**Background**

Steel stockholders and fabrication shops saw bar, tube and sections to length and to mitre, one piece or a short batch at a time. Bars up to 6 m long arrive on roller tables. One operator feeds each bar by hand, but can't stand over a cut that takes twenty minutes. These shops need a semi-automatic pivoting band saw: the operator sets length and angle, clamps the bar and starts the cut, and the machine cuts and stops by itself.

**Goals**

- Cut any angle from square to 60° to one side, without turning the bar.
- Take round bar up to 270 mm at square and at 45°, and 200 mm at 60°. Take flats up to 420 x 200 mm at square.
- Run the band from 20 to 110 m/min, for alloy steel through to thin tube.
- Cut through a solid 270 mm bar of mild steel within 25 minutes.
- Adjust the clamping force, so that tube isn't crushed.

**Constraints**

- Volume: 150 machines a year.
- The existing roller tables fix the stock line at 700 mm above the floor.
- The machine must carry one metre of the largest round bar, about 450 kg.
- It must work within a bay 2.7 m wide and 2.2 m deep, at every angle and height of the cut. The operator stands on the outfeed side.
- Filled, it weighs no more than 1,100 kg, for the customers' cranes.
- Supply is 400 V three-phase from a 16 A socket.
- Outside the cut, the band is guarded on all sides at every stock width. Opening a hinged cover over it stops it.
- It stands indoors, among chips and cutting fluid, for one shift a day.
- The maker is a machine builder with sheet-metal, welding and machining shops. It has no press dies or moulds, and its deburring drum takes pieces up to 300 mm long.

# The design

**What has to swing, and what has to drop**

A 6 m bar can't turn in a 2.7 m bay, so the saw turns round the bar. I put the vertical mitre axis where the band's plane meets the fixed jaw. The jaw end of the cut then stays put at every angle.

For the downward feed I compare a bow on two columns with a bow on one hinge. The columns would have to turn with the mitre, and the far one would sweep through the outfeed table. One hinge at the right leaves the outfeed open. I place it 315 mm from the mitre axis and 686 mm above the floor.

With 37° of lift, the raised teeth clear a 270 mm round by about 29 mm. Over the near corner of a flat they stand 238 mm above the table. I size the openings for 300 mm round, so that bent or scaly 270 mm bar still passes. The lowered guide rail is 306 mm above the table. At the bottom the teeth stop 2 mm below the table, in a run-out 5 mm deep.

**Band, wheels and a bow that stays straight**

I choose a 27 x 0.9 mm band on 410 mm wheels at 1,340 mm centres. Its length is 2 x 1,340 + π x 410.9 = 3,971 mm. Bending round the wheel costs 210,000 x 0.9 / 411 = 460 N/mm². A 300 mm wheel would shorten the bow but raise that to 630 N/mm² on every turn, so I keep the larger wheel.

The wheel plane leans back 20°. The band then twists 70° into the cut instead of 90°.

Stretched to 200 N/mm², each run pulls 4.9 kN, so each wheel carries about 10 kN. A plain 10 mm plate over the throat would see about 257 N/mm², because the band runs 50 mm in front of its middle. That is past the yield of S235. I weld an 80 x 120 x 5 mm box tube along the back. Taken alone, it sees about 80 N/mm² at its cable hole. Ribs and folded rims tie the wheels' seats to it.

The drive is a 1.5 kW motor on an inverter, with a 30:1 worm box. At the wheel 235 N m gives 235 / 0.205 = 1,150 N of pull, directed into the fixed jaw. The right-angle box lets the motor stand along the bow, where an in-line gearmotor would stick out behind it. The idler sits on a slide, drawn out by an M20 screw through disc springs and a load cell. A slack or broken band unloads the cell and stops the saw.

Two guides hang on a C45 rail of 80 x 25 mm. The left one slides 470 mm to suit the stock, and a sleeve telescopes out of its guard to cover the band's front and rear.

**Letting the weight do the feeding**

I estimate the bow's moment about its hinge at 950 N m. Left free, it would press 950 / 0.45 = 2.1 kN onto a bar in the middle of the cut, and about 600 N is wanted. A motor-driven screw could control that, but it needs force sensing. I let the bow sink on a 50 mm cylinder instead. A flow valve sets the speed, and a back-pressure valve carries a chosen share of the weight. A holding valve on the cylinder itself keeps the raised bow off the hoses.

To lift, the cylinder needs about 4.7 kN. At 50 bar it has 1,963 mm² x 5 = 9.8 kN.

The vise uses the same oil and the same bore, with a stroke of 475 mm and a reducing valve for tube. An air cylinder at 6 bar would need a bore of 144 mm. On an axis 59 mm below the table it would stand above the stock line.

**Holding the angle**

The carrier turns on a spindle in two taper roller bearings, and a castor supports it on an arc track. A lever clamps the disc under the carrier. The ends of a slot in that disc meet one pin at 0° and 60°. The pin is eccentric by 1.8 mm at a radius of 118 mm, so it trims the stops by 0.9° either way.

**Making 150 a year without dies**

Base, bed, carrier and bow are laser-cut or plasma-cut plate and sawn bar, mostly S235, welded together. Bed, carrier and bow are stress-relieved before the portal mill touches them, so the seats need machining stock and clear access for the tool. The base's pads are milled on the finished weldment.

Guards, tanks and doors are folded sheet with bend radii equal to the thickness. Many small plate pieces are tumbled. Larger ones have their edges broken by hand where someone can touch them. Whether the shops have the hours for 150 a year is still open: welding and machining times must be added up.

The wheels and the two bearing housings are sand-cast iron, with draft and turning stock. Shafts are C45 or 42CrMo4, turned and ground. The vise slide, pistons and glands are ductile iron. Motors, worm box, valves, bearings, guide pads and electrical gear are bought.

**Building it**

1. Weld and paint the base, then fit the swivel, carrier and power pack.
2. Build the vise on its own and bolt it down on dowels, then add the outfeed chute.
3. Build the bow complete with drive, tensioner, guides and band.
4. Hoist the bow by the eye in its rear arm, push the hinge shaft through, preload the bearings and pin the lift cylinder.
5. Hang doors and cabinet, draw the cables in, slide in the coolant tank, then fill, bleed and test.

**Check against the brief**

- Angles: met, 0 to 60°.
- Length: missed. The model has no length stop yet; before release it needs an adjustable one with a scale on the outfeed side.
- Stopping by itself: the rear hinge arm trips a switch at the end of the cut, which signals the controller. The controller's program isn't in the model, so this is to be tested.
- Rounds and flats: met as drawn, to be checked again with the guards still to come. 270 mm clears by 29 mm at square and by more at 45°, 200 mm passes at 60°, and the vise opens 475 mm. The bow's throat is tight at full mitre: I estimate 4 mm beside a 230 mm round.
- Band speed: met, 15 to 130 m/min. Full torque lasts only to about 60 m/min, which suits thin tube but not solid bar at high speed. At 20 m/min the motor's own fan turns slowly, so its heating in long cuts is to be tested.
- Cutting time: to be tested. It needs 573 cm² / 25 min = 23 cm²/min.
- Clamping: adjustable by the reducing valve. That its lowest setting spares thin tube isn't shown and must be tried on the thinnest; the force at the bar is to be tested. The ram pushes well below a large bar's centre, so the slide tips and rubs. Of 9.8 kN I expect 5 kN dry and 7 kN greased to arrive. The slide therefore has its own grease nipples.
- Stock line: met, 700 mm at bed and roller.
- Bar weight: met with the bar's middle over the bed or the roller. 4.4 kN midway between the bed's legs bends its two side plates to about 6 N/mm². The deck's 12 x 80 mm rib under the right leg, taken alone, sees less than 100 N/mm², and the roller's tube about 30 N/mm². With the bar's middle past the cut, the table's two cantilevered bars carry it; that is to be tested.
- Bay: met, about 2.4 x 1.9 m of the 2.7 x 2.2 m through all working movements. The control desk faces the outfeed side, where the operator stands.
- Mass: met by estimate, 890 kg dry and about 930 kg filled against 1,100 kg, to be weighed. Three sling points surround the centre of mass.
- Supply: met, 2.37 kW installed and about 6 A of the socket's 16 A.
- Guarding: missed. Between the right guide and the fixed jaw's face, 123 mm of band is bare. The left guide stops 71 mm short of that face, so beside narrower stock more is bare. Outside the guides, front and rear are covered at every width, but the roof ends 130 mm from the left guide. Guard and sleeve are open below, and the teeth stand 4 mm under the guard's edge and 10 mm under the sleeve's. The guard already passes 2 mm above the bed at the end of the cut, so it can't reach lower. Before release, both guides must get self-closing guards round the band and its teeth, from the wheel housings up to jaw and stock, and the left one a full roof that shortens as it nears the idler, because the bare band can cut a hand. They may cost some cutting width or height, but the brief's largest rounds and flats must still pass. The model still lacks these self-closing guards and the full roof.
- Covers: both wheel doors and the cabinet door have two-channel interlocks that remove the motor's torque. Stopping time is to be tested.
- Chips and fluid: the bearings of hinge and wheels have lip seals, and the coolant drains through a screen and a chip box. Wear is to be tested. For one shift a day, the life of bearings, worm box and the bow's welds has yet to be calculated.

design.py (build123d, millimetres) builds the pieces and their assembly, and ends with product, the parts list, where each made piece names the folder of its shop programs. Its other words: bodies: what moves as one, the first standing still; joins: how the copies of a body hold; joints: a tree, each at 0 in the pose drawn; stops: copies that meet at the end of a range; loops: pins that close a linkage; couples: gears, screws, belts and cables; followers: pushed along until they touch; order: each copy with the way it comes from, and how far; show: about six seconds of the product at work; bends: pressed aside as the other moves; carries: the load of its use; yearly: how many are made in a year; spec: the ratings, loads, sizes and flows of such a product; drives: what moves each axis; tools: tool points with their payload; unit: two parts of one bought reducer or screw; harnesses: wires and cables with their ends, holds and runs, cut to length; fills: oil, gas, sand, potting or vacuum in a vessel, not drawn. Part 1 of 12:

FILE: design.py
"""Semi-automatic pivoting mitre band saw for 300 mm stock."""

import math

from build123d import *


# The origin lies on the floor under the mitre axis, where the blade's plane meets the fixed jaw's face.
# Plates lie flat as they are cut, dimensioned from their module's datum; turned pieces stand along z.

# ---- Axes
TABLE_Z = 700
MITRE, MITRE_MAX = 30, 60
LIFT, LIFT_MAX = 28.5, 37
LEAN = 20
HINGE_X, HINGE_Z = 315, 686
OPENING, OPENING_MAX = 165, 475
SLACK, TAKE_UP = 12.5, 6  # the idler's travel from its place under a band of nominal length: inward, and outward for a long band

# ---- Base
BASE_L, BASE_R, BASE_FRONT, BASE_REAR, BASE_Z = -870, 470, -475, 420, 68
WALL, SHEET, TRAY_T = 5, 2, 3
FLOOR_Z = BASE_Z + WALL
INNER_FRONT, INNER_REAR = BASE_FRONT + WALL, BASE_REAR - WALL
DECK_Z, DECK_T = 440, 8
DECK_UNDER = DECK_Z - DECK_T
TRAY_Z = 492
TRAY_UNDER = TRAY_Z - TRAY_T
PAN_L, PAN_R, PAN_FRONT, PAN_RIM_Z = 176, 504, -600, 472
LUG, LUG_D, LUG_TOP, LUG_FOOT = (277, 491), 50, 538, 357
EAR_X, EAR_Z = -898, 338
BULKHEADS, DECK_RIB_X, DECK_RIB_T, DECK_RIB_H = (-560, 110), -150, 12, 80
WINDOWS, WINDOW_W, WINDOW_H = [(y, 270) for y in (-230, 220)], 280, 200  # in the bulkheads
AIR_INLET, AIR_INLET_W, AIR_INLET_L = (-760, (BASE_FRONT + BASE_REAR) / 2), 100, 600  # in the floor, clear of the foot beam
TAB_W, TAB_H, TAB_PLAY, TAB_YS = 60, 4, 0.2, (-330, 270)  # locate bulkheads and foot beams in the floor
FOOT_XS, FOOT_W, FOOT_OUT, FOOT_T, FOOT_BEND, LEVELLER_OUT = (-583, 183), 95, 100, 6, 8, 68
LEVELLER_YS = (BASE_FRONT - LEVELLER_OUT, BASE_REAR + LEVELLER_OUT)
ANCHOR_Y = BASE_REAR + 30  # M12 floor anchors
REAR_LEVELLER_L = 60  # the coolant tank slides out over it
CHEEK_XS = [x + u for x in FOOT_XS for u in (-FOOT_W / 2, FOOT_W / 2 - FOOT_T)]
PANEL, PANEL_W, PANEL_H = (-257, 276), 554, 412
HATCH, HATCH_W, HATCH_H = (281, 250), 376, 360
PANEL_HOLES = [(x, z) for x in (-261, 261) for z in (-184, 184)]
HATCH_HOLES = [(x, z) for x in (-175, 175) for z in (-150, 150)]
VENTS, VENT_W, VENT_ANGLE = [(-45, -4, 80), (0, 4, 149), (45, 12, 80)], 12, -29
PORT, PORT_D = (330, 312), 136
GUSSET_XS, TRAY_BAR_Y, TRAY_BAR_W, TRAY_BAR_T = (-628, 24), -537, 25, 10
TRAY_SCREWS = [(-601, TRAY_BAR_Y), (-52, TRAY_BAR_Y)]
TRAY_FOLD_Y, TRAY_FLARE, TRAY_FLARE_L, TRAY_REAR, TRAY_STEP, TRAY_H, TRAY_GUSSET_H = -553, 36, 47, 150, (-110, -95), 30, 81
HOSE_Y, HOSE_ZS, HOSE_TIES = -160, (415, 382), [(-936, 503, 12), (-912, 434, 42)]  # ties: x, z, tilt
DRAIN, DRAIN_W, DRAIN_L, DRAIN_WALL, DRAIN_H = (260, 325), 120, 100, 4, 20
REAR_TRAY_L, REAR_TRAY_R, REAR_TRAY_Y, REAR_TRAY_H = -856, 30, 667, 56
REAR_TRAY_SCREWS = [(x, 472) for x in (-640, -400, -160)]
REAR_GUSSET_XS, REAR_GUSSET_L, REAR_GUSSET_H = (-585, -350, -200, -50), 235, 150  # carry the cut pieces in the rear tray
DECK_LUG, DECK_LUG_W, DECK_LUG_H, DECK_LUG_T = (-700, 215), 100, 90, 12  # the third sling point: the centre of mass lies between it and the pan's two eyes
SPLASH_Y, SPLASH_Z, SPLASH_SLOPE = -16, 290, 5
SPLASH_FRONT_W, SPLASH_REAR_W, SPLASH_WALL = 301, 512, 126
SPLASH_SCREWS = [(60, -20), (380, -20)]  # along and under its floor
SPLASH_TAB_SCREW, STAY_L, STAY_H, STAY_TOE = (-42, 212), 340, 69, 93
CONDUIT_ENTRY, BASE_EARTH = (-290, 205), (-380, 297)  # in the right wall
CABLE_TRAY_W, CABLE_TRAY_H, CABLE_TRAY_FROM, CABLE_TRAY_TO, CABLE_TRAY_Z = 100, 45, -235, 55, 268
TRAY_SLOT_PITCH, TRAY_BRIDGE_Y, TRAY_TIE_Y = 30, -150, -30  # a bridge holds each lane clear of the tray's end; the next tie goes through its slots
TRAY_LANES = {name: BASE_R - WALL - (CABLE_TRAY_W + side * TRAY_SLOT_PITCH) / 2 for name, side in (("power", 1), ("signal", -1))}
CONDUIT_ELBOW_R, CONDUIT_ELBOW_H, CONDUIT_RISE = 64, 74, 20  # its elbow points to the rear and a little up
DECK_LANES, DECK_BRIDGE_XS = {"pump": -263, "valve": -299}, (30, 175, 320)  # these cables run under the deck
BULKHEAD_HOLES = [*[(y, 410) for y in DECK_LANES.values()], (-396, 290)]  # for them and the feed hose
JUNCTION_AT, JUNCTION_SCREWS, JUNCTION_SOCKETS = (-330, -40), [(-80, 0), (80, 0)], [(y, z) for z in (14, -14) for y in (-55, 0, 55)]  # on the deck's rib

# ---- Vise
BED_L, BED_FRONT, BED_REAR, BED_TOP_T, BED_SIDE_T, BED_END_T = -700, -296, -26, 22, 15, 18
BED_UNDER = TABLE_Z - BED_TOP_T
VISE_Y, BED_W = (BED_FRONT + BED_REAR) / 2, BED_REAR - BED_FRONT
BED_INSIDE = BED_W - 2 * BED_SIDE_T
BED_NOSE_Z, BED_TAIL_Z, BED_ARCH_Z, BED_KNEE_Z, BED_SPLAY = 600, 620, 559, 519, 24
BED_LEGS, BED_LEG_W, BED_SOLE_T, BED_BOLT_YS = (-558, -178), 72, 18, (-85, 85)
BED_PAD_W, BED_PAD_H, DOWEL_D, DOWEL_L, DOWEL_DEPTH = 70, TRAY_Z - DECK_Z, 10, 20, 10.5
SLOT_L, SLOT_R, SLOT_W = -632, -16, 20
JAW_TOP, JAW_REAR, FIXED_JAW_T, FIXED_JAW_Z, JAW_T = 872, -10, 25, 604, 22
FIXED_JAW_SCREWS, FIXED_JAW_SINK, FIXED_JAW_LAND = [(VISE_Y + y, 662) for y in (-90, -30, 30, 90)], 12, 2
JAW_FOOT_L, JAW_FOOT_W, JAW_FOOT_T, JAW_RIB_T, JAW_RIB_YS = 110, 180, 25, 15, (-68, 82)
JAW_RIB_L, JAW_RIB_H = 70, 137
JAW_BOLT_XS = (-112, -52)  # from the jaw's face
JAW_KEY_H = 5  # the slide's tongue stands so far into the jaw's foot, and keeps the jaw square
NUT_L, NUT_R, NUT_W, NUT_UNDER, NUT_PLAY = -135, -30, 80, -82, 0.1  # the slide under the jaw
GREASE_HOLES, GREASE_GROOVE_L, GREASE_GROOVE_W, GREASE_GROOVE_DEPTH = [(-82, y) for y in (-25, 25)], 70, 6, 1
WIPER_T, WIPER_FOOT, WIPER_SCREWS = 3, -39, [(-26, -31), (26, -31)]
RAM_Z, RAM_L, RAM_D, RAM_BORE, ROD_D, RAM_FLANGE_D, RAM_FLANGE_T = 641, 615, 62, 50, 28, 104, 12
RAM_PORTS, RAM_SEAM, BOSS_D, BOSS_SEAT, BOSS_FACE, PORT_BORE = (35, 598), 575, 22, 29, 44, 6
TEE_L, TEE_BRANCH, TEE_ANGLE = 27, (54, 0, 17), -15
GLAND_SPIGOT, GLAND_COLLAR, GLAND_COLLAR_T, GLAND_FROM, GLAND_TO = 45, 58, 5, -10, 26
ROD_SEAL, ROD_WIPER, GLAND_RING, PISTON_SEAL = (36, 6, 6.5), (36, GLAND_FROM, 5), (46, 17, 3.3), (41, 12, 8)  # grooves: diameter, start, width
PISTON_L, PISTON_BORE, PISTON_STOP, CAP_HOLLOW_D, CAP_HOLLOW_L = 32, 18, 567, 32, 36
ROD_TIP, ROD_SHOULDER, TOMMY_D, TOMMY_AT, ROD_TAIL_L = -28, 14, 8, 32, 22  # from the slide's rear face
PISTON_AT = NUT_L - OPENING_MAX - BED_L + PISTON_STOP - PISTON_L
ROLLER_L, ROLLER_D, ROLLER_X, ROLLER_Y, ROLLER_Z = 488, 62, -488, -330, 669
ROLLER_BRACKET_XS, ROLLER_BRACKET_W, ROLLER_BRACKET_T, ROLLER_BRACKET_SCREW_Z, ROLLER_BRACKET_SINK = (-506, 13), 22, 24, 614, 6
ROLLER_BORE, ROLLER_BEARING, ROLLER_RECESS = 43.5, (25, 47, 12), 3
ROLLER_JOURNAL, ROLLER_SEAT = ROLLER_BEARING[0] - 0.01, ROLLER_BEARING[1] - 0.015  # bearing 6005: g6 and M7
ROLLER_ENDS, ROLLER_FLAT = [x - ROLLER_X for x in ROLLER_BRACKET_XS], BED_FRONT - ROLLER_BRACKET_T - ROLLER_Y
CLIP_T, CLIP_GROOVE_W, ROLLER_GROOVE_D = 1.2, 1.3, 23.9  # DIN 471
ROLLER_GROOVES = (ROLLER_RECESS - CLIP_GROOVE_W, ROLLER_L - ROLLER_RECESS)
TABLE_L, TABLE_REAR, TABLE_R = -476, 170, 195
TABLE_T, RUN_OUT_DEPTH, RUN_OUT_SIDE = BED_TOP_T, 5, 6  # level with the bed, and sunk where the blade runs out at any mitre
POINTER_ANGLE, SCALE_STEP, TICK_L, TICK_W, TICK_DEPTH = 80, 5, 12, 0.5, 0.3
TABLE_BAR_XS, TABLE_BAR_H, TABLE_SCREW_YS, TABLE_TAP_DEPTH, TABLE_DOWEL_Y = (-440, -150), 38, (25, 125), 12.5, 55
CHUTE_L, CHUTE_R, CHUTE_Y, CHUTE_Z, CHUTE_KNEE, KNEE_R, CHUTE_SLOPE, SLOPE_L = -580, -120, 174, 672, 316, 30, 33, 270
SLATS, SLAT_PITCH, SLAT_X, SLAT_Y, SLAT_W, SLAT_H, SLAT_BAR_IN = 24, 24, -567, 184, 10, 20, 50
CHUTE_SCREWS = [(-520, 205), (-170, 205)]

# ---- Swivel; the carrier's x runs along the blade
CARRIER_Z, CARRIER_T, CARRIER_FRONT, CARRIER_REAR, CARRIER_END, CARRIER_HUB = 600, 40, 120, 385, 397, 70
CARRIER_UNDER = CARRIER_Z - CARRIER_T
CARRIER_NECK_XS, CARRIER_BEVEL = (45, 211), (150, 240)
SWIVEL_LOW, SWIVEL_TOP, SWIVEL_D, SWIVEL_FLANGE_T, SWIVEL_CORE = 400, 526, 140, 16, 85
SPINDLE_Z, SPINDLE_END, SPINDLE_NECK, SPINDLE_SPIGOT, SPIGOT_DEPTH, FACING_D, FACING_DEPTH = 515, 384, 72, 60, 14, 130, 1
DISC_Z, DISC_T, DISC_R, STOP_R, STOP_PIN_D = 531, 10, 140, 118, 16
STOP_SPIGOT_D, STOP_SPIGOT_L, STOP_THROW, STOP_PIN_L, STOP_FLATS, STOP_FLATS_L = 12, 20, 1.8, 40, 13, 8  # the eccentric stop pin
STOP_ROOM, STOP_LOCK_Z = STOP_PIN_D + 4, 10
LOCK_Y, LOCK_W, LOCK_FRONT, LOCK_REAR, LOCK_Z, LOCK_TOP = -165, 82, -38, 65, 510, 562
LOCK_SCREWS, LOCK_SINK, LOCK_HEEL, STOP_PIN, LOCK_POST_W, LOCK_POST_L = [(-21, -8), (21, -8)], 9, -23, (0, -STOP_R - LOCK_Y), 64, 70
LEVER_Z, LEVER_L, LEVER_D, LEVER_ANGLE, LEVER_DROOP, LEVER_TIP_R = 581, 311, 20, -36, 5, 5
LOCK_SCREW_L, LOCK_THREAD_L, LOCK_HUB_D, LOCK_HUB_H, LOCK_WASHER_T, LEVER_SHANK_L = 53, 34, 36, 31, 3, 25
STRIKER_RELIEF = (7.7, 0, 3)  # thread relief: diameter, start, width
TRACK_IN, TRACK_OUT, TRACK_T, TRACK_FROM, TRACK_TO = 360, 458, 15, -43, 33
TRACK_EARS = [(349, -36), (472, -36), (349, -4), (349, 26), (472, 26)]  # radius, angle
LEG_X, LEG_Y, LEG_T, LEG_W, LEG_Z = 377, 155, 40, 70, 496
CASTOR_D, CASTOR_L, CASTOR_PIN_D, CASTOR_BUSH, FORK_L, FORK_W, FORK_T, FORK_PLATE_T = 30, 39, 12, (14, 15), 60, 36, 10, 8
CONDUIT_D, CONDUIT_Z, CONDUIT_L, CONDUIT_BORE, CONDUIT_SEAT = 50, 526, 20, 40, 53
HOSE_WAY, HOSE_WAY_L, HOSE_WAY_W, HOSE_WAY_R = (143, 175), 112, 82, 15  # the lines swing freely in this way through the carrier
PEDESTAL_FROM, PEDESTAL_TO, PEDESTAL_R, PEDESTAL_TOP, PEDESTAL_BEVEL, PEDESTAL_SCREW_YS = 170, 325, 50, 39, 22, (205, 290)
CAP_FLANGE_T, CAP_H, CAP_HOLLOW, CAP_TAP_DEPTH, SCREW_FLAT_D, SCREW_FLAT_R = 6, 18, (66, 14), 13, 12, 19
STOP_X, STOP_BLOCK_H = 222, 20
LIFT_Y, LIFT_FOOT, LIFT_HEAD = 255, (100, 640), (-185, 345)  # pins on the carrier and on the bow
LIFT_BARREL_L, EYE_W, EYE_R, PIN_D, LIFT_LUG_T = 330, 30, 22, 20, 12
HOLDING_VALVE_W, HOLDING_VALVE_H, HOLDING_OUTLET, HOLDING_SOCKET = 22, 30, (18, 0, 20), (-30, 23, 17)
EYE_BUSH_D, EYE_L, EYE_THREAD_L, LIFT_SEAM, LIFT_PISTON_AT, LIFT_TOMMY_AT = 23, 38, 25, 60, 205, 10
LIFT_PIN_GROOVE = (19, EYE_W + 2 * LIFT_LUG_T + 1.2, CLIP_GROOVE_W)  # DIN 471
HEAD_NUT_D, HEAD_NUT_CORE, HEAD_NUT_FROM, HEAD_NUT_GROOVE, SPANNER_HOLES, SPANNER_HOLE = 74, RAM_D - 1.6, 302, (68, 316, 4), [(-30, 0), (30, 0)], 5
STRIKER, STRIKER_ARM_Z, STRIKER_ARM_T, STRIKER_HUB, STRIKER_L, STRIKER_D, DOG_Z, DOG_D, DOG_H = (-42, -43), 431, 15, 24, 157, 16, 334, 36, 18
DOG_TIP_D, DOG_RAMPS, SWITCH_SWING, SWITCH_ROLLER_Y = 18, (25, 9), 25, -20  # a ramp under and over the dog: it turns the lever by its swing, and passes it both ways
HEIGHT_SWITCH, SWITCH_PLATE_T, SWITCH_PIVOT, SWITCH_ROLLER, PLUNGER_TOP = (-78, -23, 270), 6, (0, -15, 57), (11, 80), 84
TRIP_X, TRIP_HEAD, TRIP_SEAT, TRIP_TAP_DEPTH = -97, 5.3, 15, 16  # the screw that trips the cut end switch, from the hinge

# ---- Bow; x from the hinge, y along the wheels' axes, z up the leaning plate from the blade's middle
BLADE_W, BLADE_T, TEETH_Z, TOOTH_PITCH, TOOTH_H = 27, 0.9, 12, 10, 3
BLADE_Z = TEETH_Z + BLADE_W / 2
WHEEL_D, WHEEL_CENTRES, DRIVE_X = 410, 1340, 168
IDLER_X, WHEEL_Z = DRIVE_X - WHEEL_CENTRES, (WHEEL_D + BLADE_T) / 2
DRIVE_HUB, IDLER_HUB = (42, -35, 20), (62, -18, 42)  # radius, front, rear
WHEEL_WEB, WHEEL_RIM, WHEEL_FLANGE, WHEEL_RIM_T, WHEEL_FLANGE_H = (-12, 0), (-20, 8), -BLADE_W / 2 - 1, 21, 6
WHEEL_WINDOW_D, WHEEL_WINDOW_CIRCLE = 80, 245
UPRIGHT_FROM, UPRIGHT_TO, TWIST_LEAD = -925, -115, 30  # the blade stands upright between the first two
BOW_L, BOW_R, BOW_TOP, THROAT_L, THROAT_R, THROAT_Z, FASCIA_Z = -1396, 392, 538, -942, -78, 380, 422
BOW_FACE, BOW_PLATE, BOW_PLATE_T, RIM_T, FASCIA_T = -35, 45, 10, 4, 5
BOW_BACK = BOW_PLATE + BOW_PLATE_T
SEAT_Y, DRIVE_BOSS_D, DRIVE_SPIGOT = BOW_BACK + 6, 180, 104  # pads for drive and tensioner, let into the plate
IDLER_EDGE = [(BOW_L, 72), (-1306, -18), (-962, -18)]
DRIVE_EDGE = [(-60, -43), (288, -21), (BOW_R, 80)]
TOP_EDGE = [(BOW_R, 465), (319, BOW_TOP), (-1323, BOW_TOP), (BOW_L, 465)]
BACKBONE_FROM, BACKBONE_TO, BACKBONE_W, BACKBONE_H, BACKBONE_Z = -1310, 45, 80, 120, 415
BACKBONE_HOLES, GROMMET_HOLE = [(-1030, 26), (-104, 26)], 24  # two cables run inside it
RIB_T, RIB_TOE, RIB_H, THROAT_FILLET = 12, 12, BACKBONE_W - 10, 30  # ribs on the back keep the wheels in one plane against the blade's pull
IDLER_RIB_X, IDLER_RIB_Z, DRIVE_RIB_GAP, DRIVE_RIB_H, DRIVE_RIB_KNEE, DRIVE_RIB_L = -1064, 90, 198.5, 50, 120, 260
CABLE_CLIPS = [(-1255, 40, 0), (-1110, 40, 0), (-1019, 125, -90), (-1019, 270, -90), (285, 335, 0), (140, 335, 0)]  # x, z, angle
HOSE_CLIPS = [(x, 390, 0) for x in (-660, -480, -300)]
POST_T, POST_Z, THROAT_WALL_Z, GAP_STRIP_W = 12, 256, 24, 20
THROAT_RELIEF, IDLER_WALL_LAP, IDLER_WALL_Z, IDLER_WALL_TOE = 20, 8, 37, [(-27, 17), (-8, 24)]  # the throat's rear edge stands back for 230 round at full mitre
MOUTH_OUTLINE = [(-9.8, 0), (13.4, -38, 4), (5.8, -43, 4), (-14.1, -10, 2), (-31.8, -10, 1), (-16, -56), (BOW_FACE, -56)]  # y, and down from the throat wall: round the blade and the right guard
HINGE_ARM_YS, HINGE_ARM_T, HINGE_BOSS_RS, HINGE_NOSE_X, HINGE_NOSE_H = (135, 330), 30, (80, 62), -108, 25
HOIST_EYE, HOIST_EYE_R, HOIST_HOLE, HOIST_HOLE_D, WAIST_X, WAIST_ZS = (-85, 470), 74, (-20, -5), 40, -95, (60, 270)
HINGE_SHAFT_ENDS = (HINGE_ARM_YS[0] - 12, HINGE_ARM_YS[1] + HINGE_ARM_T + 12)
WEB_XS, WEB_T, WEB_Z, WEB_HOLE, WEB_HOLE_D, FRONT_ARM_TOP = (-70, 15), 15, 85, (238, 200), 100, 130
IDLER_SPOUT, DRIVE_SPOUT, SPOUT_TILT, SPOUT_TUBES = (-1085, 22), (24, 30), 10, [(25, 2, 35), (14, 1.5, 38)]  # tubes: diameter, wall, length
SPOUT_GROOVES = [(23.4, z, 3) for z in (-32, -26, -20)]  # leave three barbs for the drain hose
DOOR_FACE, DOOR_TOP, DOOR_SPLIT, THROAT_FOOT = -50, 440, -57, 20
DOOR_HINGE_XS, KNUCKLE_Y, KNUCKLE_Z = (-1320, -1038, -877, -140, 28, 310), -45, 457
LEAF_W, LEAF_HOLE_XS, DOOR_SCREW_Z, FRAME_SCREW_Z = 42, (-12.5, 12.5), 423, 443
KNUCKLE_D, KNUCKLE_L, DOOR_LEAF_T, FRAME_LEAF_T = 10, 24, 2.5, 3.2
HANDLES, HANDLE_PITCH, HANDLE_D, HANDLE_H, HANDLE_BEND = [(-1175, 48), (140, 34)], 96, 8, 27, 18
LATCHES, LATCH_SLOT_Y = [(THROAT_L - 12, 80), (THROAT_R + 12, 68)], -29
LATCH_HUB_D, LATCH_L, LATCH_T, LATCH_R = 11, 12, 4, 5
LATCH_PINS, LATCH_PIN_D, LATCH_PIN_L = [(5.5, -8), (-8, 5.5)], 3, 20  # on the door; they stop the cam shut and open
LATCH_DISC, LATCH_GAP = (12.8, 7.2, 0.25, 0.5), 0.3  # a light disc spring: diameter, bore, thickness, free height; it presses with 30 N
STIFFENER_L, STIFFENER_W, STIFFENER_H, STIFFENER_ZS = 380, 40, 12, (110, 310)
DOOR_LIP_Z, DOOR_LIP_L, DOOR_LIP_W, DOOR_LIP_H, BUFFER_T, BUFFER_GRIP = 175, 150, 22, 11, 2.3, 6
NAMEPLATE, NAMEPLATE_W, NAMEPLATE_H, NAMEPLATE_T = (-487, 488), 254, 46, 3
END_CAP_L, END_CAP_W, END_CAP_T, END_CAP_GRIP = 17, 52, 5, 4
SWITCH_W, SWITCH_L, SWITCH_HOLE_YS = 25, 96, (35, 65)
DOOR_SWITCHES = [(THROAT_L - POST_T - SWITCH_W / 2, BOW_FACE, 360), (BOW_R + SWITCH_W / 2, BOW_FACE - SHEET, 348)]

# ---- Blade drive and tension
TAPER_40, TAPER_60 = (40, 80, 19.75, 18, 16), (60, 95, 23, 23, 17.5)  # bearings 30208 and 32012: bore, outside, and the widths of bearing, cone and cup
TIGHT, SLIP, CUP_PRESS, BUSH_PRESS = 0.015, 0.015, 0.035, 0.04  # cones k6, or g6 where a nut sets them; cups N7
ABUTMENT, SEAL_LAND, SEAL_W = 72, 50, 8
LOCKNUTS = {40: (1.5, 58, 9, 1.25, 6), 60: (2, 80, 11, 1.5, 8)}  # KM 8 and 12: pitch, outside, width, and their MB washer's thickness and slot
NUT_THREAD_L, TAB_DEPTH, SHIELD_T = 17, 2.5, 0.3
DRIVE_BEARING_YS, IDLER_BEARING_YS, GEARBOX_FACE, GEARBOX_HALF, GEARBOX_TILT, GEAR_RATIO = (31, 108), (IDLER_HUB[1], 33), 125, 67, 7, 30
WORM_OFFSET, MOTOR_SEAT, DRIVE_FLANGE_T, DRIVE_NOSE, DRIVE_NIPPLE_Y = 90, 150, 12, DRIVE_BEARING_YS[0] - SEAL_W - 1, 82
MOTOR_L, MOTOR_GLAND, GEARBOX_PLUGS, SHAFT_COVER_T = 295, (-72, 108, 72), [(-80, 80), (-88, -35), (-80, -80)], 8  # plugs: breather, level, drain
MOTOR_BOX, MOTOR_BOX_W, MOTOR_BOX_FLOOR, MOTOR_BOX_TOP, MOTOR_LID_T = (0, 98), 96, 92, 131, 4  # the terminal box: x and z, width, and heights along y
MOTOR_LID_SCREWS = [(x, MOTOR_BOX[1] + z) for x in (-40, 40) for z in (-40, 40)]
MOTOR_STUDS = {"PE": (12, 106, 62), "U1": (12, 106, 80), "V1": (12, 106, 98), "W1": (12, 106, 116)}  # M4
KEYS, KEY_DEPTH, KEYWAY_TOP, DRIVE_THREAD_END = [(40, -6.5, 12, 50), (35, 190, 10, 80)], 5, 23.3, GEARBOX_FACE - 3  # keys: shaft, y, width, length
END_WASHER_D, END_WASHER_T, END_WASHER_SINK = 58, 8, 27
SLIDE_FROM, SLIDE_STEP, SLIDE_TO, SLIDE_W, SLIDE_NUT_H, SLIDE_H, SLIDE_FOOT_W, SLIDE_FOOT_T, SLIDE_PLAY = -95, -45, 50, 80, 56, 84, 110, 15, 0.08
AXLE_PIVOT, AXLE_LOCK, AXLE_BOLT, AXLE_PIN_D, AXLE_SWING, SLIDE_TAP_DEPTH = 24, 48, 70, 16, 2, 58  # heights over the slide's sole
THRUST_X, THRUST_T, SCREW_Y, SCREW_BORE, CELL_TAP_DEPTH = -1290, 30, 95, 20.1, 13
GIB_L, GIB_H, GIB_EDGE, GIB_SCREW_Z, GIB_SCREW_XS = 210, 30, 85, 70, (-80, 0, 80)
GIB_X, GIB_NIPPLE = THRUST_X + GIB_L / 2, (-40, 49)
DISC_SPRING_T, DISC_SPRING_RISE = 2.25, 0.4  # under 10 kN; 0.9 free
CELL_L, CELL_SINK, CELL_PORT, SPRINGS_L, THRUST_BEARING_L = 45, 5, 70, 3 * (2 * DISC_SPRING_T + DISC_SPRING_RISE), 10
CELL_X, CELL_SOCKET = THRUST_X - THRUST_T, 85  # its switch's socket
COLLAR_X = CELL_X - CELL_L - SPRINGS_L - THRUST_BEARING_L
SET_COLLAR_X = THRUST_X + 2  # more than the springs' stroke of 1.5, so that a slack or broken blade unloads the cell
HANDWHEEL_X, HANDWHEEL_D, HANDWHEEL_PIN, CROSS_PIN_D, CROSS_PIN_L, SPOKE_PHASE = -1455, 180, 12, 5, 36, 100
CELL_SCREW_XS, BRUSH, BRUSH_Y, BRUSH_T, BRUSH_POST_D, BRUSH_TAP_DEPTH, BRUSH_SETTING = (-29, 29), (20, 18), 8.5, 12, 20, 11, (-6, 3)  # its post is set down a slot as the wires wear

# ---- Guides; upright, z from the hinge axis
RAIL_L, RAIL_R, RAIL_Y, RAIL_T, RAIL_Z, RAIL_H = -955, -63, 5, 25, 320, 80
RAIL_BACK, RAIL_TOP, RAIL_MID = RAIL_Y + RAIL_T, RAIL_Z + RAIL_H, RAIL_Z + RAIL_H / 2
RAIL_PAD_W, RAIL_PAD_H, RAIL_PAD_T, RAIL_SCREW_IN, JACK_IN, JACK_PITCH, RAIL_STOP_X = 40, 54, 15, 24, 9, 44, -283
GUIDE_STOP, GUIDE_STOP_HEAD = (-390, 335), 10  # behind the rail; it keeps the left guide and its nozzle off the shut jaws
SCALE_AT, SCALE_L, SCALE_W, SCALE_T, SCALE_SINK, RAIL_SINK, RAIL_FLOAT = (-252, 341), 150, 14, 1.2, 1.4, 13, 6
GUIDE_XS, ARM_W, ARM_FRONT, ARM_TOP, KNOB_Z, HEEL_Z = (-653, -158), 68, -20, 422, 311, 288
HOOK_DROP, HOOK_T, HOOK_PLAY, GUSSET_T, CLAMP_W, CLAMP_T, CLAMP_ZS, HEEL_TAP_DEPTH = 10, 10, 0.5, 10, 50, 15, (-33, -13, 34), 14
CLAMP_LAND, CLAMP_RELIEF, HEEL_FLOAT = 4, 1, 0.5
HEEL_SEAT = RAIL_Y + BRUSH_T - HEEL_FLOAT  # under the head of a shoulder screw, the same as the brush's
KEEPERS = [(x, RAIL_Y, RAIL_Z - 5.4) for x in (-20, 20)]  # screw heads under the rail keep the feed from lifting the arm
HEAD_Z, HEAD_TOP, HEAD_HALF, CHEEK_X, CHEEK_Y, CHEEK_Z, ARM_FOOT_TOP = 36, 66, 36, -4, 30, 18, 86
HEAD_SCREWS, HEAD_TAP_DEPTH, BLADE_SLOT_W, BLADE_SLOT_Z = [(-24, 27), (24, 27)], 12, 6, TEETH_Z + BLADE_W + 2
SIDE_PINS, SIDE_PIN_D, THROW, PIN_GROOVE, PIN_SLOT = [(-20, way * (13 + BLADE_T / 2)) for way in (-1, 1)], 12, -0.5, (8, -11.1, 1.05), 1.5  # 6000 bearings on eccentric pins
PIN_STEPS, PIN_COLLAR_T, PIN_SEAT_D, PIN_SEAT_L = [(14, 0), (SIDE_PIN_D - 2 * SLIP, 26)], 2, 10 - SLIP, 12
PAD_X, PAD_Z, PAD_T, PAD_GAP, PAD_SCREW_Y, PIN_LOCK_Z = 14, 28, 8, 0.5, 23.5, 45
PAD_JACKS, PAD_JACK_L, PAD_FLOAT = [(PAD_X + x, CHEEK_Y, PAD_Z) for x in (-9.5, 9.5)], 12, 0.5  # set one pad to the blade
BACK_PIN_LOCK = (PAD_X, 14)
BACK_ROLLER_Z, BACK_POCKET_L, BACK_POCKET_W = TEETH_Z + BLADE_W + 11, 32, 8  # a 608 bearing
GUARD_HALF, GUARD_SCREWS, GUARD_TAP_DEPTH = 29, [(-6, 53), (6, 53)], 7.5
GUARD_L, GUARD_STEP, GUARD_Z, GUARD_TOP, GUARD_TAB_L = 275, 193, 16, 68, 39
RIGHT_GUARD_L, RIGHT_GUARD_Z, RIGHT_ROOF_L = 80, 7, 43
HOOD_Y, HOOD_Z, HOOD_L, GUARD_SLOT = 36, 46, 130, (-1150, -24, 7)  # the slot in the idler's rim: end, y, width
SLEEVE_FROM, SLEEVE_L, SLEEVE_Z, SLEEVE_PLAY, SLEEVE_TRAVEL, SLEEVE_FORK = 8, 380, 22, 0.3, 120, (-17.5, 23.5)  # the fork passes the idler
SLEEVE_CATCH, SLEEVE_SCREWS, SLEEVE_SHOULDER = (384, 396, 62), [(-150, 27), (-262, 27)], (5.5, 2.5)  # catch: from, to, top; shoulder: diameter, length
COOLANT_Y, COOLANT_Z, TAP_Y, TAP_THREAD_L, PLUG_TAP_DEPTH = 15, 76, 20, 8.5, 23
TEE_SCREW, TEE_LUG, TEE_LUG_T, TAIL_L = (-217, 389), (32, -13, 9), 2.5, 28  # on the bow; the tee from its screw

# ---- Power pack; from the middle of its tank
G14, G38, G12, UNF34 = (13.16, 1.337), (16.66, 1.337), (20.96, 1.814), (19.05, 1.588)  # threads: diameter, pitch
G14_CORE, G14_DEPTH, G14_CORE_DEPTH, PLUG_DEPTH, PLUG_CORE_DEPTH = 11.8, 12.5, 15.5, 9.5, 16
OIL_TANK, OIL_W, OIL_L, OIL_H, OIL_RIM_W, OIL_RIM_T, GASKET_T, OIL_LID_T = (PANEL[0], -220), 420, 400, 90, 22, 6, 2, 8
GASKET_GAP, OIL_LID_L, SKID_W, SKID_T, SKID_YS = 1.7, OIL_L + 2 * TRAY_T, 40, 6, (-150, 150)
SKID_BOLTS = [(x * (OIL_W / 2 + 16), 0) for x in (-1, 1)]
OIL_FEET = [(x, y) for y in SKID_YS for x, _ in SKID_BOLTS]
OIL_LID_SCREWS = [(x * (OIL_W - OIL_RIM_W) / 2, y * (OIL_LID_L - OIL_RIM_W) / 2) for y in (-1, 0, 1) for x in (-1, -0.5, 0, 0.5, 1) if y or abs(x) == 1]
SOCKET_L, OIL_SOCKETS, OIL_BAFFLE_Y = 15, [(-150, 18), (120, 57)], 10  # drain, sight glass
PUMP_AT, PUMP_HEIGHT, BELL_L, PUMP_HALF, PUMP_PORT = (35, 90), 80, 85, 34, (-10, 40)  # the motor's flange; the ports from the pump's axis and face
PUMP_FEET = [(x, y) for y in (-62.5, 62.5) for x in (-50, -150)]  # IEC 80 feet
PUMP_SCREWS = [(x, y) for x in (-26.2, 26.2) for y in (26.2, -45.7)]  # group 1 pump
MANIFOLD_AT, FILLER_AT, SUCTION_AT = (-25, -110), (-172, -66), (PUMP_AT[0] + BELL_L + PUMP_PORT[1], PUMP_AT[1] + PUMP_HALF + 20)
PIPE_D, PIPE_WALL, PIPE_BEND, PIPE_SEAT, SUCTION_L = 10, 1.5, 20, 10, 130
RETURN_D, RETURN_WALL, RETURN_L = 16, 2, 72

# ---- Manifold; from the middle of its underside
MANIFOLD_L, MANIFOLD_W, MANIFOLD_H, MANIFOLD_SCREWS = 240, 100, 70, [(x, y) for x in (-78, 76) for y in (-40, 17)]
P_WAY, T_WAY, A_WAY = (0, 14), (34, 46), (-24, 27)  # the galleries' y and z
STATION_XS, GAUGE_X, RETURN_X, CAVITIES = (-38, 12), -100, 33, [(55, P_WAY[0]), (95, A_WAY[0])]  # vise, lift; relief, lowering valve
NG6_P, NG6_T, NG6_A, NG6_B, NG6_PIN = (10.4, 0), (-10.4, 0), (0, -8.8), (0, 8.7), (16.25, 11.5)  # NG6 subplate, ISO 4401
NG6_SCREWS, NG6_BORE, NG6_PIN_HOLE, SANDWICH_H = [(-15.5, -21.5), (-16.25, 19), (16.25, 19), (15.5, -21.5)], 6, (4, 5), 40
CAVITY_SEAT, CAVITY_SIDE, CAVITY_SPOT_D = 66, 49, 34
CAVITY_STEPS = [(UNF34[0], 12.5), (17.5, 20.5), (12.7, 30)]  # cavity 08: diameter, depth
CROSS_D, RETURN_BORE, RETURN_RECESS_D, RING_RECESS = 7, 10, 18, 1.6
COIL_LEAD, CARTRIDGE_LEAD, ELBOW_END, HOSE_END_L, ADAPTER_L, FERRULE_D = (28, 55, 62), (32, 0, 64), (56, 0, 34), 44, 15, 18  # where a lead leaves a valve, and a hose its fitting
PUMP_SOCKET, PRESSURE_SOCKET, JUNCTION_MOUTH, JUNCTION_TRUNK = (0, 98, -22), (0, 0, 54), 30, (0, -42, 13)

# ---- Coolant tank
COOLANT_TANK, TANK_W, TANK_L, TANK_H, TANK_LIP = (HATCH[0], 75), 310, 620, 180, 24
RUNNER_W, RUNNER_T, RUNNER_FROM, RUNNER_TO = 40, 4, -TANK_L / 2 - 15, TANK_L / 2 + 15
COOLANT_PUMP_Y, CHIP_BOX_Y, WEIR_Y, WEIR_TAB_XS = -230, 210, 126, (-100, 100)
COOLANT_INLET, INLET_LIP, COOLANT_OUTLET, COOLANT_SOCKET = (0, 0, -160), 10, (62, 0, 28), (48, 60, 100)
PUMP_PLATE_T, PUMP_PLATE_SCREWS = 6, [(x * (TANK_W / 2 - 14), y) for x in (-1, 1) for y in (-55, 55)]
TANK_SOCKETS, TANK_HANDLE_Z = [(-100, 18), (100, 150)], 110  # drain, sight glass
TANK_HANDLE_D, TANK_HANDLE_W, TANK_HANDLE_H, TANK_HANDLE_BEND = 8, 110, 28, 12

# ---- Cabinet; from its lower corner next to the base
CABINET_AT, CABINET_W, CABINET_D, CABINET_H, DESK_SLOPE = (450, 730, 20), 450, 188, 835, 13
CABINET_FRONT_H = CABINET_H - CABINET_D * math.tan(math.radians(DESK_SLOPE))
CABINET_DOOR, CABINET_DOOR_W, CABINET_DOOR_H, CABINET_DOOR_T = (225, 365), 420, 670, 15
DOORWAY_W, DOORWAY_H, DOORWAY_LIP, DOOR_SEAL_W, DOOR_SEAL_T = 384, 634, 9.5, 14, 5
CABINET_HINGE_ZS, CABINET_LOCK, CAM_L, CAM_W, CAM_T, CAM_R = (130, 600), (398, 365), 30, 16, 4, 5
LOCK_BODY_D, LOCK_BODY_L, LOCK_SQUARE = 16, SHEET + CABINET_DOOR_T, 6
CAM_RAMP_X, CAM_RAMP_Y, CAM_RAMP_W, CAM_RAMP_H = 16, 9, 4.5, 2.6
PANEL_SWITCH, SHELF_MARGIN = (398, CABINET_D, 477.5), 8  # the door's interlock
CABINET_FEET = [(x, y) for x in (30, CABINET_W - 30) for y in (30, CABINET_D - 30)]
FILTER_ZS, FILTER_W, FILTER_HOLE, ISOLATOR_Z, MAINS_Y, MAINS_Z = (660, 190), 155, 125, 660, 26, 65
DUCT_Z, DUCT_W, DUCT_WALL, DUCT_FROM, DUCT_FLANGE_T, DUCT_HOLE = 290, 80, 4, 35, 8, 60
DUCT_BOLTS = [(x, z) for x in (-35, 35) for z in (-58, 58)]
DUCT_X, DUCT_FLANGE_Y = BASE_R + DUCT_FLANGE_T + DUCT_W / 2, 100
SELECTORS = [(76, 46), (131, 46), (173, 46)]  # vise, bow, coolant
BUTTONS = [(244, 46), (211, 46), (284, 130), (318, 130)]  # cycle stop, start, pump on, reset
PILOT_LAMP, SPEED_KNOB, STOP_BUTTON = (250, 130), (352, 130), (400, 130)
STOP_DISC_D, STOP_DISC_T = 60, 1
DESK_DEVICES = [*SELECTORS, *BUTTONS, PILOT_LAMP, SPEED_KNOB, STOP_BUTTON]
FEED_VALVE, FEED_VALVE_HOLES = (345, 45), [(-48, 0), (48, 0)]
FEED_PORTS, FEED_FORCE_KNOB = [(x, -33, 24) for x in (-30, 5)], (40, -33, 22)  # on its back: all oil stays outside the cabinet
FEED_HOLES, FEED_CLIP_X, FEED_CLIP_YS = [(-345, 380), (-345, 345)], (-15, 15), (200, 480)  # its hoses leave the base's right wall and lie on the duct

# ---- Gear plate; from its middle, as seen through the door
GEAR_PLATE_AT, GEAR_PLATE_W, GEAR_PLATE_H, GEAR_PLATE_T, STANDOFF_L = (245, 405), 280, 620, 4, 20  # above the doorway's middle: the cables fan out under it
GEAR_PLATE_SCREWS = [(x, z) for x in (-125, 125) for z in (-270, 260)]
TIE_BAR_Z, TIE_BAR_H, TIE_PITCH, TIE_SLOTS = -336, 24, 10, 24
TIE_BAR_SCREWS = [(x, TIE_BAR_Z) for x in (-130, 130)]
INVERTER_AT, INVERTER_W, INVERTER_H, INVERTER_HOLES = (58, 230), 105, 130, [(x, z) for x in (-46, 46) for z in (-72, 72)]
SCREEN_CLAMP = (72, -87)  # on the inverter: two clamps earth the screens of the motor's and the speed knob's cable all round
DIN_PLACES, DIN_RAIL_L, BREAKER_RAIL_L = [(-68, 183), (0, 26.5), (0, -135.5), (0, -272)], 228, 136
TRUNK_W, TRUNK_H, TRUNK_PITCH, TRUNK_X, TRUNK_ZS, TRUNK_SLOTS = 25, 60, 12.5, 127.5, (110, -57, -214), range(-8, 9)
TRUNK_SCREW_XS, RISER_SCREW_ZS, TRUNK_WALL = (-90, 90), (-180, -25, 75), 1.5
SHELL_EARTHS, DOOR_EARTH, EARTH_FLANGE_T = [(120, 107), (120, 160)], (70, 160), 2
RAIL_GEAR = {  # rail, left edge, width, height, depth, height of its toggle or dial
    "Earth terminals-1": (0, -68, 19, 56, 72, 0), "Pump breaker-1": (0, -45, 54, 85, 75, 8), "Saw breaker-1": (0, 11, 54, 85, 75, 8),
    "Oil starter-1": (1, -110, 45, 110, 95, 3), "Coolant starter-1": (1, -60, 45, 110, 95, 3), "Phase relay-1": (1, -10, 22.5, 90, 75, 2),
    "Power supply-1": (1, 22, 60, 100, 115, 0), "Control breaker-1": (1, 91, 18, 85, 75, 8),
    "Safety relay-1": (2, -105, 22.5, 100, 115, 0), "Output relays-1": (2, -72, 32, 90, 80, 4), "Controller-1": (2, -30, 125, 90, 75, 1),
    "Earth terminals-2": (3, -113, 19, 56, 72, 0), "Terminal row-1": (3, -93, 206, 56, 72, 0)}
TIERS, INVERTER_TIERS = (20, 36), (50, 90)  # heights of the rear and the front wire entries
ISOLATOR_W, ISOLATOR_H, ISOLATOR_DEPTH, CONTACT_DEPTH, CONTACT_ENTRIES = 50, 60, 55, 52, [(x, y) for x in (-6, 6) for y in (-8, 8)]
ROW_MARKS = [" ".join(str(way + first) for way in range(40)) for first in (1, 41)]
TERMINALS = {  # marks from left to right: the upper side's rear and front tier, then the lower side's; a dash is not used
    "Isolator body": ("2 4 6", "", "1 3 5", ""), "Saw breaker": ("1 3 5", "", "2 4 6", ""), "Pump breaker": ("1 3 5", "", "2 4 6", ""), "Control breaker": ("", "2", "", "1"),
    "Inverter": ("", "", "PE1 L1 L2 L3 - U V W PE2", "- - - - - - RUN COM RA RB STO1 STO2 - 10V AI GND"),
    "Oil starter": ("1 3 5", "", "2 4 6", "A1 A2 95 96"), "Coolant starter": ("1 3 5", "", "2 4 6", "A1 A2 95 96"),
    "Phase relay": ("L1 L2 L3", "", "", "11 - 14"), "Power supply": ("PE L1 L2 L3", "", "", "M1 M2 - L+"),
    "Safety relay": ("13 14 23 24", "A1 A2 33 34", "S11 S33 S12 -", "S21 S34 S22 -"), "Output relays": ("A2 - - - -", "1 2 3 4 5", "11 - - - -", "14 24 34 44 54"),
    "Controller": ("", "Q1 Q2 Q3 Q4 Q5 Q6 Q7 Q8 1L Q9 - 2L L+ M", "", " ".join(f"I{k}" for k in range(1, 17))),
    "Terminal row": ROW_MARKS * 2, "Earth terminals": ("1 2 3", "4 5 6", "7 8 9", "10 11 12")}

# ---- Cables and hoses
MAINS_D, MOTOR_CABLE_D, PUMP_CABLE_D, VALVE_CABLE_D, SWITCH_CABLE_D, SPEED_CABLE_D, BOND_D, RAM_HOSE_D, HOSE_D = 10, 9, 7, 8.5, 6, 4.8, 4.2, 13, 11
ON_TAIL, ON_TAP, HOSE_CLIP_W = 26, 43, 9  # where a coolant hose leaves its clip
BRIDGE_L, BRIDGE_W, BRIDGE_H, BRIDGE_SPAN = 64, 16, 18, 24  # a welded bridge for a cable tie
WEB_BRIDGES, WEB_SIDE_BRIDGE, WALL_BRIDGE = {"web top": (194, 268, 90), "web foot": (188, 120, 82)}, (250, 286), (-110, 362)  # y, z, angle
CARRIER_BRIDGE, LEG_BRIDGE_X, RIB_BRIDGE_Y = (165, 270), 318, -200  # on the carrier, under it before the conduit, under the deck's rib
BACK_BRIDGES = {"cord 1": (425, 262, 90), "cord 2": (425, 404, 90), "cord 3": (425, 545, 90), "interlock": (398, 405, 90), "desk 1": (286, 730, 0), "desk 2": (138, 730, 0), "desk 3": (76, 640, 90),
              "signal drop": (62, 120, 90)}  # in the cabinet, on its back: x, z, angle
SIDE_BRIDGES, FLOOR_BRIDGES = {"motor rise": (76, 460), "power drop": (62, 120)}, {"signal floor": (115, 30), "floor 1": (115, 62), "floor 2": (260, 62)}

CLEAR = {4: 4.5, 5: 5.5, 6: 6.6, 8: 9, 10: 11, 12: 13.5, 16: 17.5, 20: 22}  # clearance holes
COUNTERBORE, TAP_DEPTH = {5: 10, 8: 15, 10: 18, 12: 20}, {4: 9, 5: 12, 6: 8, 8: 22, 12: 32, 20: 32}
X, Y, Z = Vector(1, 0, 0), Vector(0, 1, 0), Vector(0, 0, 1)
SEAM_GAP, WELD_NUT_HOLE = 0.2, 10.5
EDGE_BREAK = 0.4  # at 45 degrees, on cut edges that a hand meets; plates are drawn square, and ground or tumbled before their coat
CUT = Mode.SUBTRACT


# ======== Sketches and features
def polar(r, angle):
    return r * math.cos(math.radians(angle)), r * math.sin(math.radians(angle))


def ring(d, n, start=0):
    return [polar(d / 2, start + 360 * k / n) for k in range(n)]


def about(centre, places):
    return [(centre[0] + x, centre[1] + y) for x, y in places]


def corners(x0, x1, y0, y1, r=0):
    return [(x0, y0, r), (x1, y0, r), (x1, y1, r), (x0, y1, r)]


def centred(w, h, r=0, at=(0, 0)):
    return corners(at[0] - w / 2, at[0] + w / 2, at[1] - h / 2, at[1] + h / 2, r)

def sketch(points):
    """A face through corners (x, y) or (x, y, radius)."""
    spots, runs = [Vector(*p[:2]) for p in points], []
    for k, p in enumerate(points):
        here, r = spots[k], p[2] if len(p) > 2 else 0
        a, b = (spots[k - 1] - here).normalized(), (spots[(k + 1) % len(spots)] - here).normalized()
        half = math.radians(a.get_angle(b)) / 2
        runs.append([here + a * r / math.tan(half), here + (a + b).normalized() * (r / math.sin(half) - r), here + b * r / math.tan(half)] if r else [here])
    edges = []
    for run, following in zip(runs, runs[1:] + runs[:1]):
        if len(run) > 1:
            edges.append(Edge.make_three_point_arc(*run))
        if (following[0] - run[-1]).length > 1e-6:
            edges.append(Edge.make_line(run[-1], following[0]))
    return Face(Wire(edges))


def shifted(before, here, after, first, second):
    """The corner at here, once the sides that meet there have moved to their left by first and second."""
    a, b = (Vector(*here[:2]) - Vector(*before[:2])).normalized(), (Vector(*after[:2]) - Vector(*here[:2])).normalized()
    spot = Vector(*here[:2]) + (b * first - a * second) / a.cross(b).Z
    return spot.X, spot.Y


def bent(line, t):
    """The section of a sheet that lies to the left of line, bent to an inside radius of its thickness."""
    def end(p, a, b):
        spot = Vector(*p) + Z.cross(Vector(*b) - Vector(*a)).normalized() * t
        return spot.X, spot.Y

    near, far = [line[0]], [end(line[0], *line[:2])]
    for a, b, c in zip(line, line[1:], line[2:]):
        left = (Vector(*b) - Vector(*a)).cross(Vector(*c) - Vector(*b)).Z > 0
        near.append((*b, 2 * t if left else t))
        far.append((*shifted(a, b, c, t, t), t if left else 2 * t))
    return [*near, line[-1], end(line[-1], *line[-2:]), *far[::-1]]


def pad(points, z0, z1, mode=Mode.ADD):
    """Extrudes an outline in (x, y) from z0 to z1."""
    extrude(Pos(0, 0, z0) * sketch(points), z1 - z0, dir=Z, mode=mode)


def pad_y(points, y0, y1, mode=Mode.ADD):
    """Extrudes an outline in (x, z) from y0 to y1."""
    extrude(Plane.XZ.offset(-y0) * sketch(points), y1 - y0, dir=Y, mode=mode)


def pad_x(points, x0, x1, mode=Mode.ADD):
    """Extrudes an outline in (y, z) from x0 to x1."""
    extrude(Plane.YZ.offset(x0) * sketch(points), x1 - x0, dir=X, mode=mode)


def block(x0, x1, y0, y1, z0, z1, r=0, mode=Mode.ADD):
    pad(corners(x0, x1, y0, y1, r), z0, z1, mode)


def turn(profile, mode=Mode.ADD):
    """Revolves an outline in (radius, z) about z."""
    revolve(Plane.XZ * sketch(profile), Axis.Z, mode=mode)


def stepped(z, steps, lead):
    """A profile in (radius, z) from z upward, steps as (diameter, z at its end), with a lead-in at both ends."""
    profile = []
    for d, end in steps:
        profile += [(d / 2, z), (d / 2, end)]
        z = end
    (r0, z0), (r1, z1) = profile[0], profile[-1]
    return [(r0 - lead, z0), (r0, z0 + abs(lead)), *profile[1:-1], (r1, z1 - abs(lead)), (r1 - lead, z1)]


def shaft(z, steps, lead=1, mode=Mode.ADD):
    turn([(0, z), *stepped(z, steps, lead), (0, steps[-1][1])], mode)


def stepped_bore(z, steps, lead=0.5):
    shaft(z, steps, -lead, CUT)


def boss(d, length, places, way=Z, mode=Mode.ADD):
    """Cylinders that start at places and run along way."""
    add([Solid.make_cylinder(d / 2, length, Plane(origin=Vector(*p), z_dir=way)) for p in places], mode=mode)


def drill(d, depth, places, way):
    boss(d, depth, places, way, CUT)


def holes(d, places=((0, 0),)):
    """Through holes along z."""
    with Locations(*places):
        Hole(d / 2)


def hexagon(flats, z0, z1, mode=Mode.ADD):
    pad(ring(flats / math.cos(math.radians(30)), 6), z0, z1, mode)


def annulus(bore, outside, z0, z1, mode=Mode.ADD):
    turn(corners(bore / 2, outside / 2, z0, z1), mode)


def neck(groove, outside):
    """A groove (diameter, start, width) round a shaft."""
    d, z, wide = groove
    annulus(d, outside, z, z + wide, CUT)


def rod_along(spots, radius, d, bore=0):
    """A rod or tube from spot to spot, bent to that radius."""
    with BuildLine(mode=Mode.PRIVATE) as path:
        FilletPolyline(*spots, radius=radius)
    end = Plane(origin=spots[0], z_dir=Vector(*spots[1]) - Vector(*spots[0]))
    sweep(end * Face(Wire.make_circle(d / 2), [Wire.make_circle(bore / 2)] if bore else []), path.wire())


def fold(a, b, length, angle, t, on=Location(), ears=(0, 0)):
    """A flange on a sheet's edge a to b (the sheet lies to its left, from z = 0 to t): a bend of radius t, up if angle is positive, and a straight length, which ears widen past a and b."""
    up, sweep_angle = math.copysign(1, angle), math.radians(abs(angle))
    axis = 2 * t if up > 0 else -t

    def spot(r, share, on_by=0):
        turned = sweep_angle * share
        return Vector(r * math.sin(turned) + on_by * math.cos(turned), axis - up * (r * math.cos(turned) - on_by * math.sin(turned)))

    bend = Face(Wire([Edge.make_three_point_arc(spot(t, 0), spot(t, 0.5), spot(t, 1)), Edge.make_line(spot(t, 1), spot(2 * t, 1)),
                      Edge.make_three_point_arc(spot(2 * t, 1), spot(2 * t, 0.5), spot(2 * t, 0)), Edge.make_line(spot(2 * t, 0), spot(t, 0))]))
    straight = Face(Wire.make_polygon([spot(t, 1), spot(t, 1, length), spot(2 * t, 1, length), spot(2 * t, 1)]))
    along = Vector(*b) - Vector(*a)
    plane = Plane(on * Plane(origin=Vector(*b), x_dir=along.cross(Z), z_dir=-along).location)
    extrude(plane * bend, along.length, dir=plane.z_dir)
    extrude(plane.offset(-ears[1]) * straight, along.length + sum(ears), dir=plane.z_dir)


def tray(outline, heights, t, shut=False):
    """A sheet with upright flanges: outline is its outside, anticlockwise, and heights holds one figure for each side, 0 for none. shut: its square corners close for welding."""
    n = len(outline)
    flat = [shifted(outline[k - 1], outline[k], outline[(k + 1) % n], 2 * t * bool(heights[k - 1]), 2 * t * bool(heights[k])) for k in range(n)]
    pad(flat, 0, t)
    for k, high in enumerate(heights):
        if high:
            a, b = Vector(*flat[k]), Vector(*flat[(k + 1) % n])
            relief = (b - a).normalized() * t / 2
            ears = [(1.5 * t - SEAM_GAP) * (shut and heights[(k + side) % n] * high > 0) for side in (-1, 1)]
            fold(tuple(a + relief), tuple(b - relief), abs(high) - 2 * t, math.copysign(90, high), t, ears=ears)


def aim(at, way):
    """A place whose z points along way."""
    return Plane(origin=Vector(*at), x_dir=Y if abs(way.X) > 0.9 else X, z_dir=way).location


def facing(y):
    """Stands a plate up with its (x, y) as (x, z); it lies in front of y."""
    return Plane.XZ.offset(-y).location


def across(x):
    """Stands a plate up with its (x, y) as (y, z); it lies to the right of x."""
    return Plane.YZ.offset(x).location


def point(frame, x=0, y=0, z=0):
    return (frame * Pos(x, y, z)).position


def heading(frame, way):
    return point(frame, *way) - frame.position


# ======== Hole patterns that two pieces share
HOSE_HOLES = [(HOSE_Y, z) for z in HOSE_ZS]
PORT_STUDS = ring(160, 3, 30)
RAM_SCREWS = ring(82, 4, 45)
TABLE_SCREWS = [(x, y) for x in TABLE_BAR_XS for y in TABLE_SCREW_YS]
TICKS = [(angle, TICK_L / 2 if angle % SCALE_STEP else TICK_L) for angle in range(POINTER_ANGLE - MITRE_MAX, POINTER_ANGLE + 1)]
RUN_OUT_CORNER = (RUN_OUT_SIDE * math.tan(math.radians(MITRE_MAX / 2)), RUN_OUT_SIDE)
RUN_OUT_EDGE = [(TABLE_R / 3, RUN_OUT_SIDE), RUN_OUT_CORNER, *about(RUN_OUT_CORNER, [polar(TABLE_R + 20, 180 - MITRE_MAX)])]
SWIVEL_SCREWS, SPINDLE_SCREWS = ring(172, 6), ring(100, 6)
TRACK_SCREWS = [polar(*ear) for ear in TRACK_EARS]
CAP_SCREWS, DRIVE_SCREWS = ring(102, 4, 45), ring(144, 4)
GEARBOX_SCREWS = ring(130, 4, 45)  # worm box 090
MOTOR_SCREWS = ring(115, 4, 45)  # IEC 90 B14
COOLANT_PUMP_SCREWS = ring(115, 4)
BELL_SCREWS = ring(100, 4, 45)  # IEC 80 B14
RETURN_AT = (MANIFOLD_AT[0] + RETURN_X, MANIFOLD_AT[1] + T_WAY[0])
PRESSURE_PIPE = [(SUCTION_AT[0], PUMP_AT[1] - PUMP_HALF - PIPE_SEAT, PUMP_HEIGHT + PUMP_PORT[0]), (SUCTION_AT[0], MANIFOLD_AT[1], PUMP_HEIGHT + PUMP_PORT[0]),
                 (SUCTION_AT[0], MANIFOLD_AT[1], P_WAY[1]), (MANIFOLD_AT[0] + MANIFOLD_L / 2 + PIPE_SEAT, MANIFOLD_AT[1], P_WAY[1])]
TANK_HANDLE = [(-TANK_HANDLE_W / 2, 0, 0), (-TANK_HANDLE_W / 2, 0, TANK_HANDLE_H), (TANK_HANDLE_W / 2, 0, TANK_HANDLE_H), (TANK_HANDLE_W / 2, 0, 0)]
DIN_HOLES, BREAKER_RAIL_HOLES = ([(way * (length / 2 - 14), 0) for way in (-1, 1)] for length in (DIN_RAIL_L, BREAKER_RAIL_L))
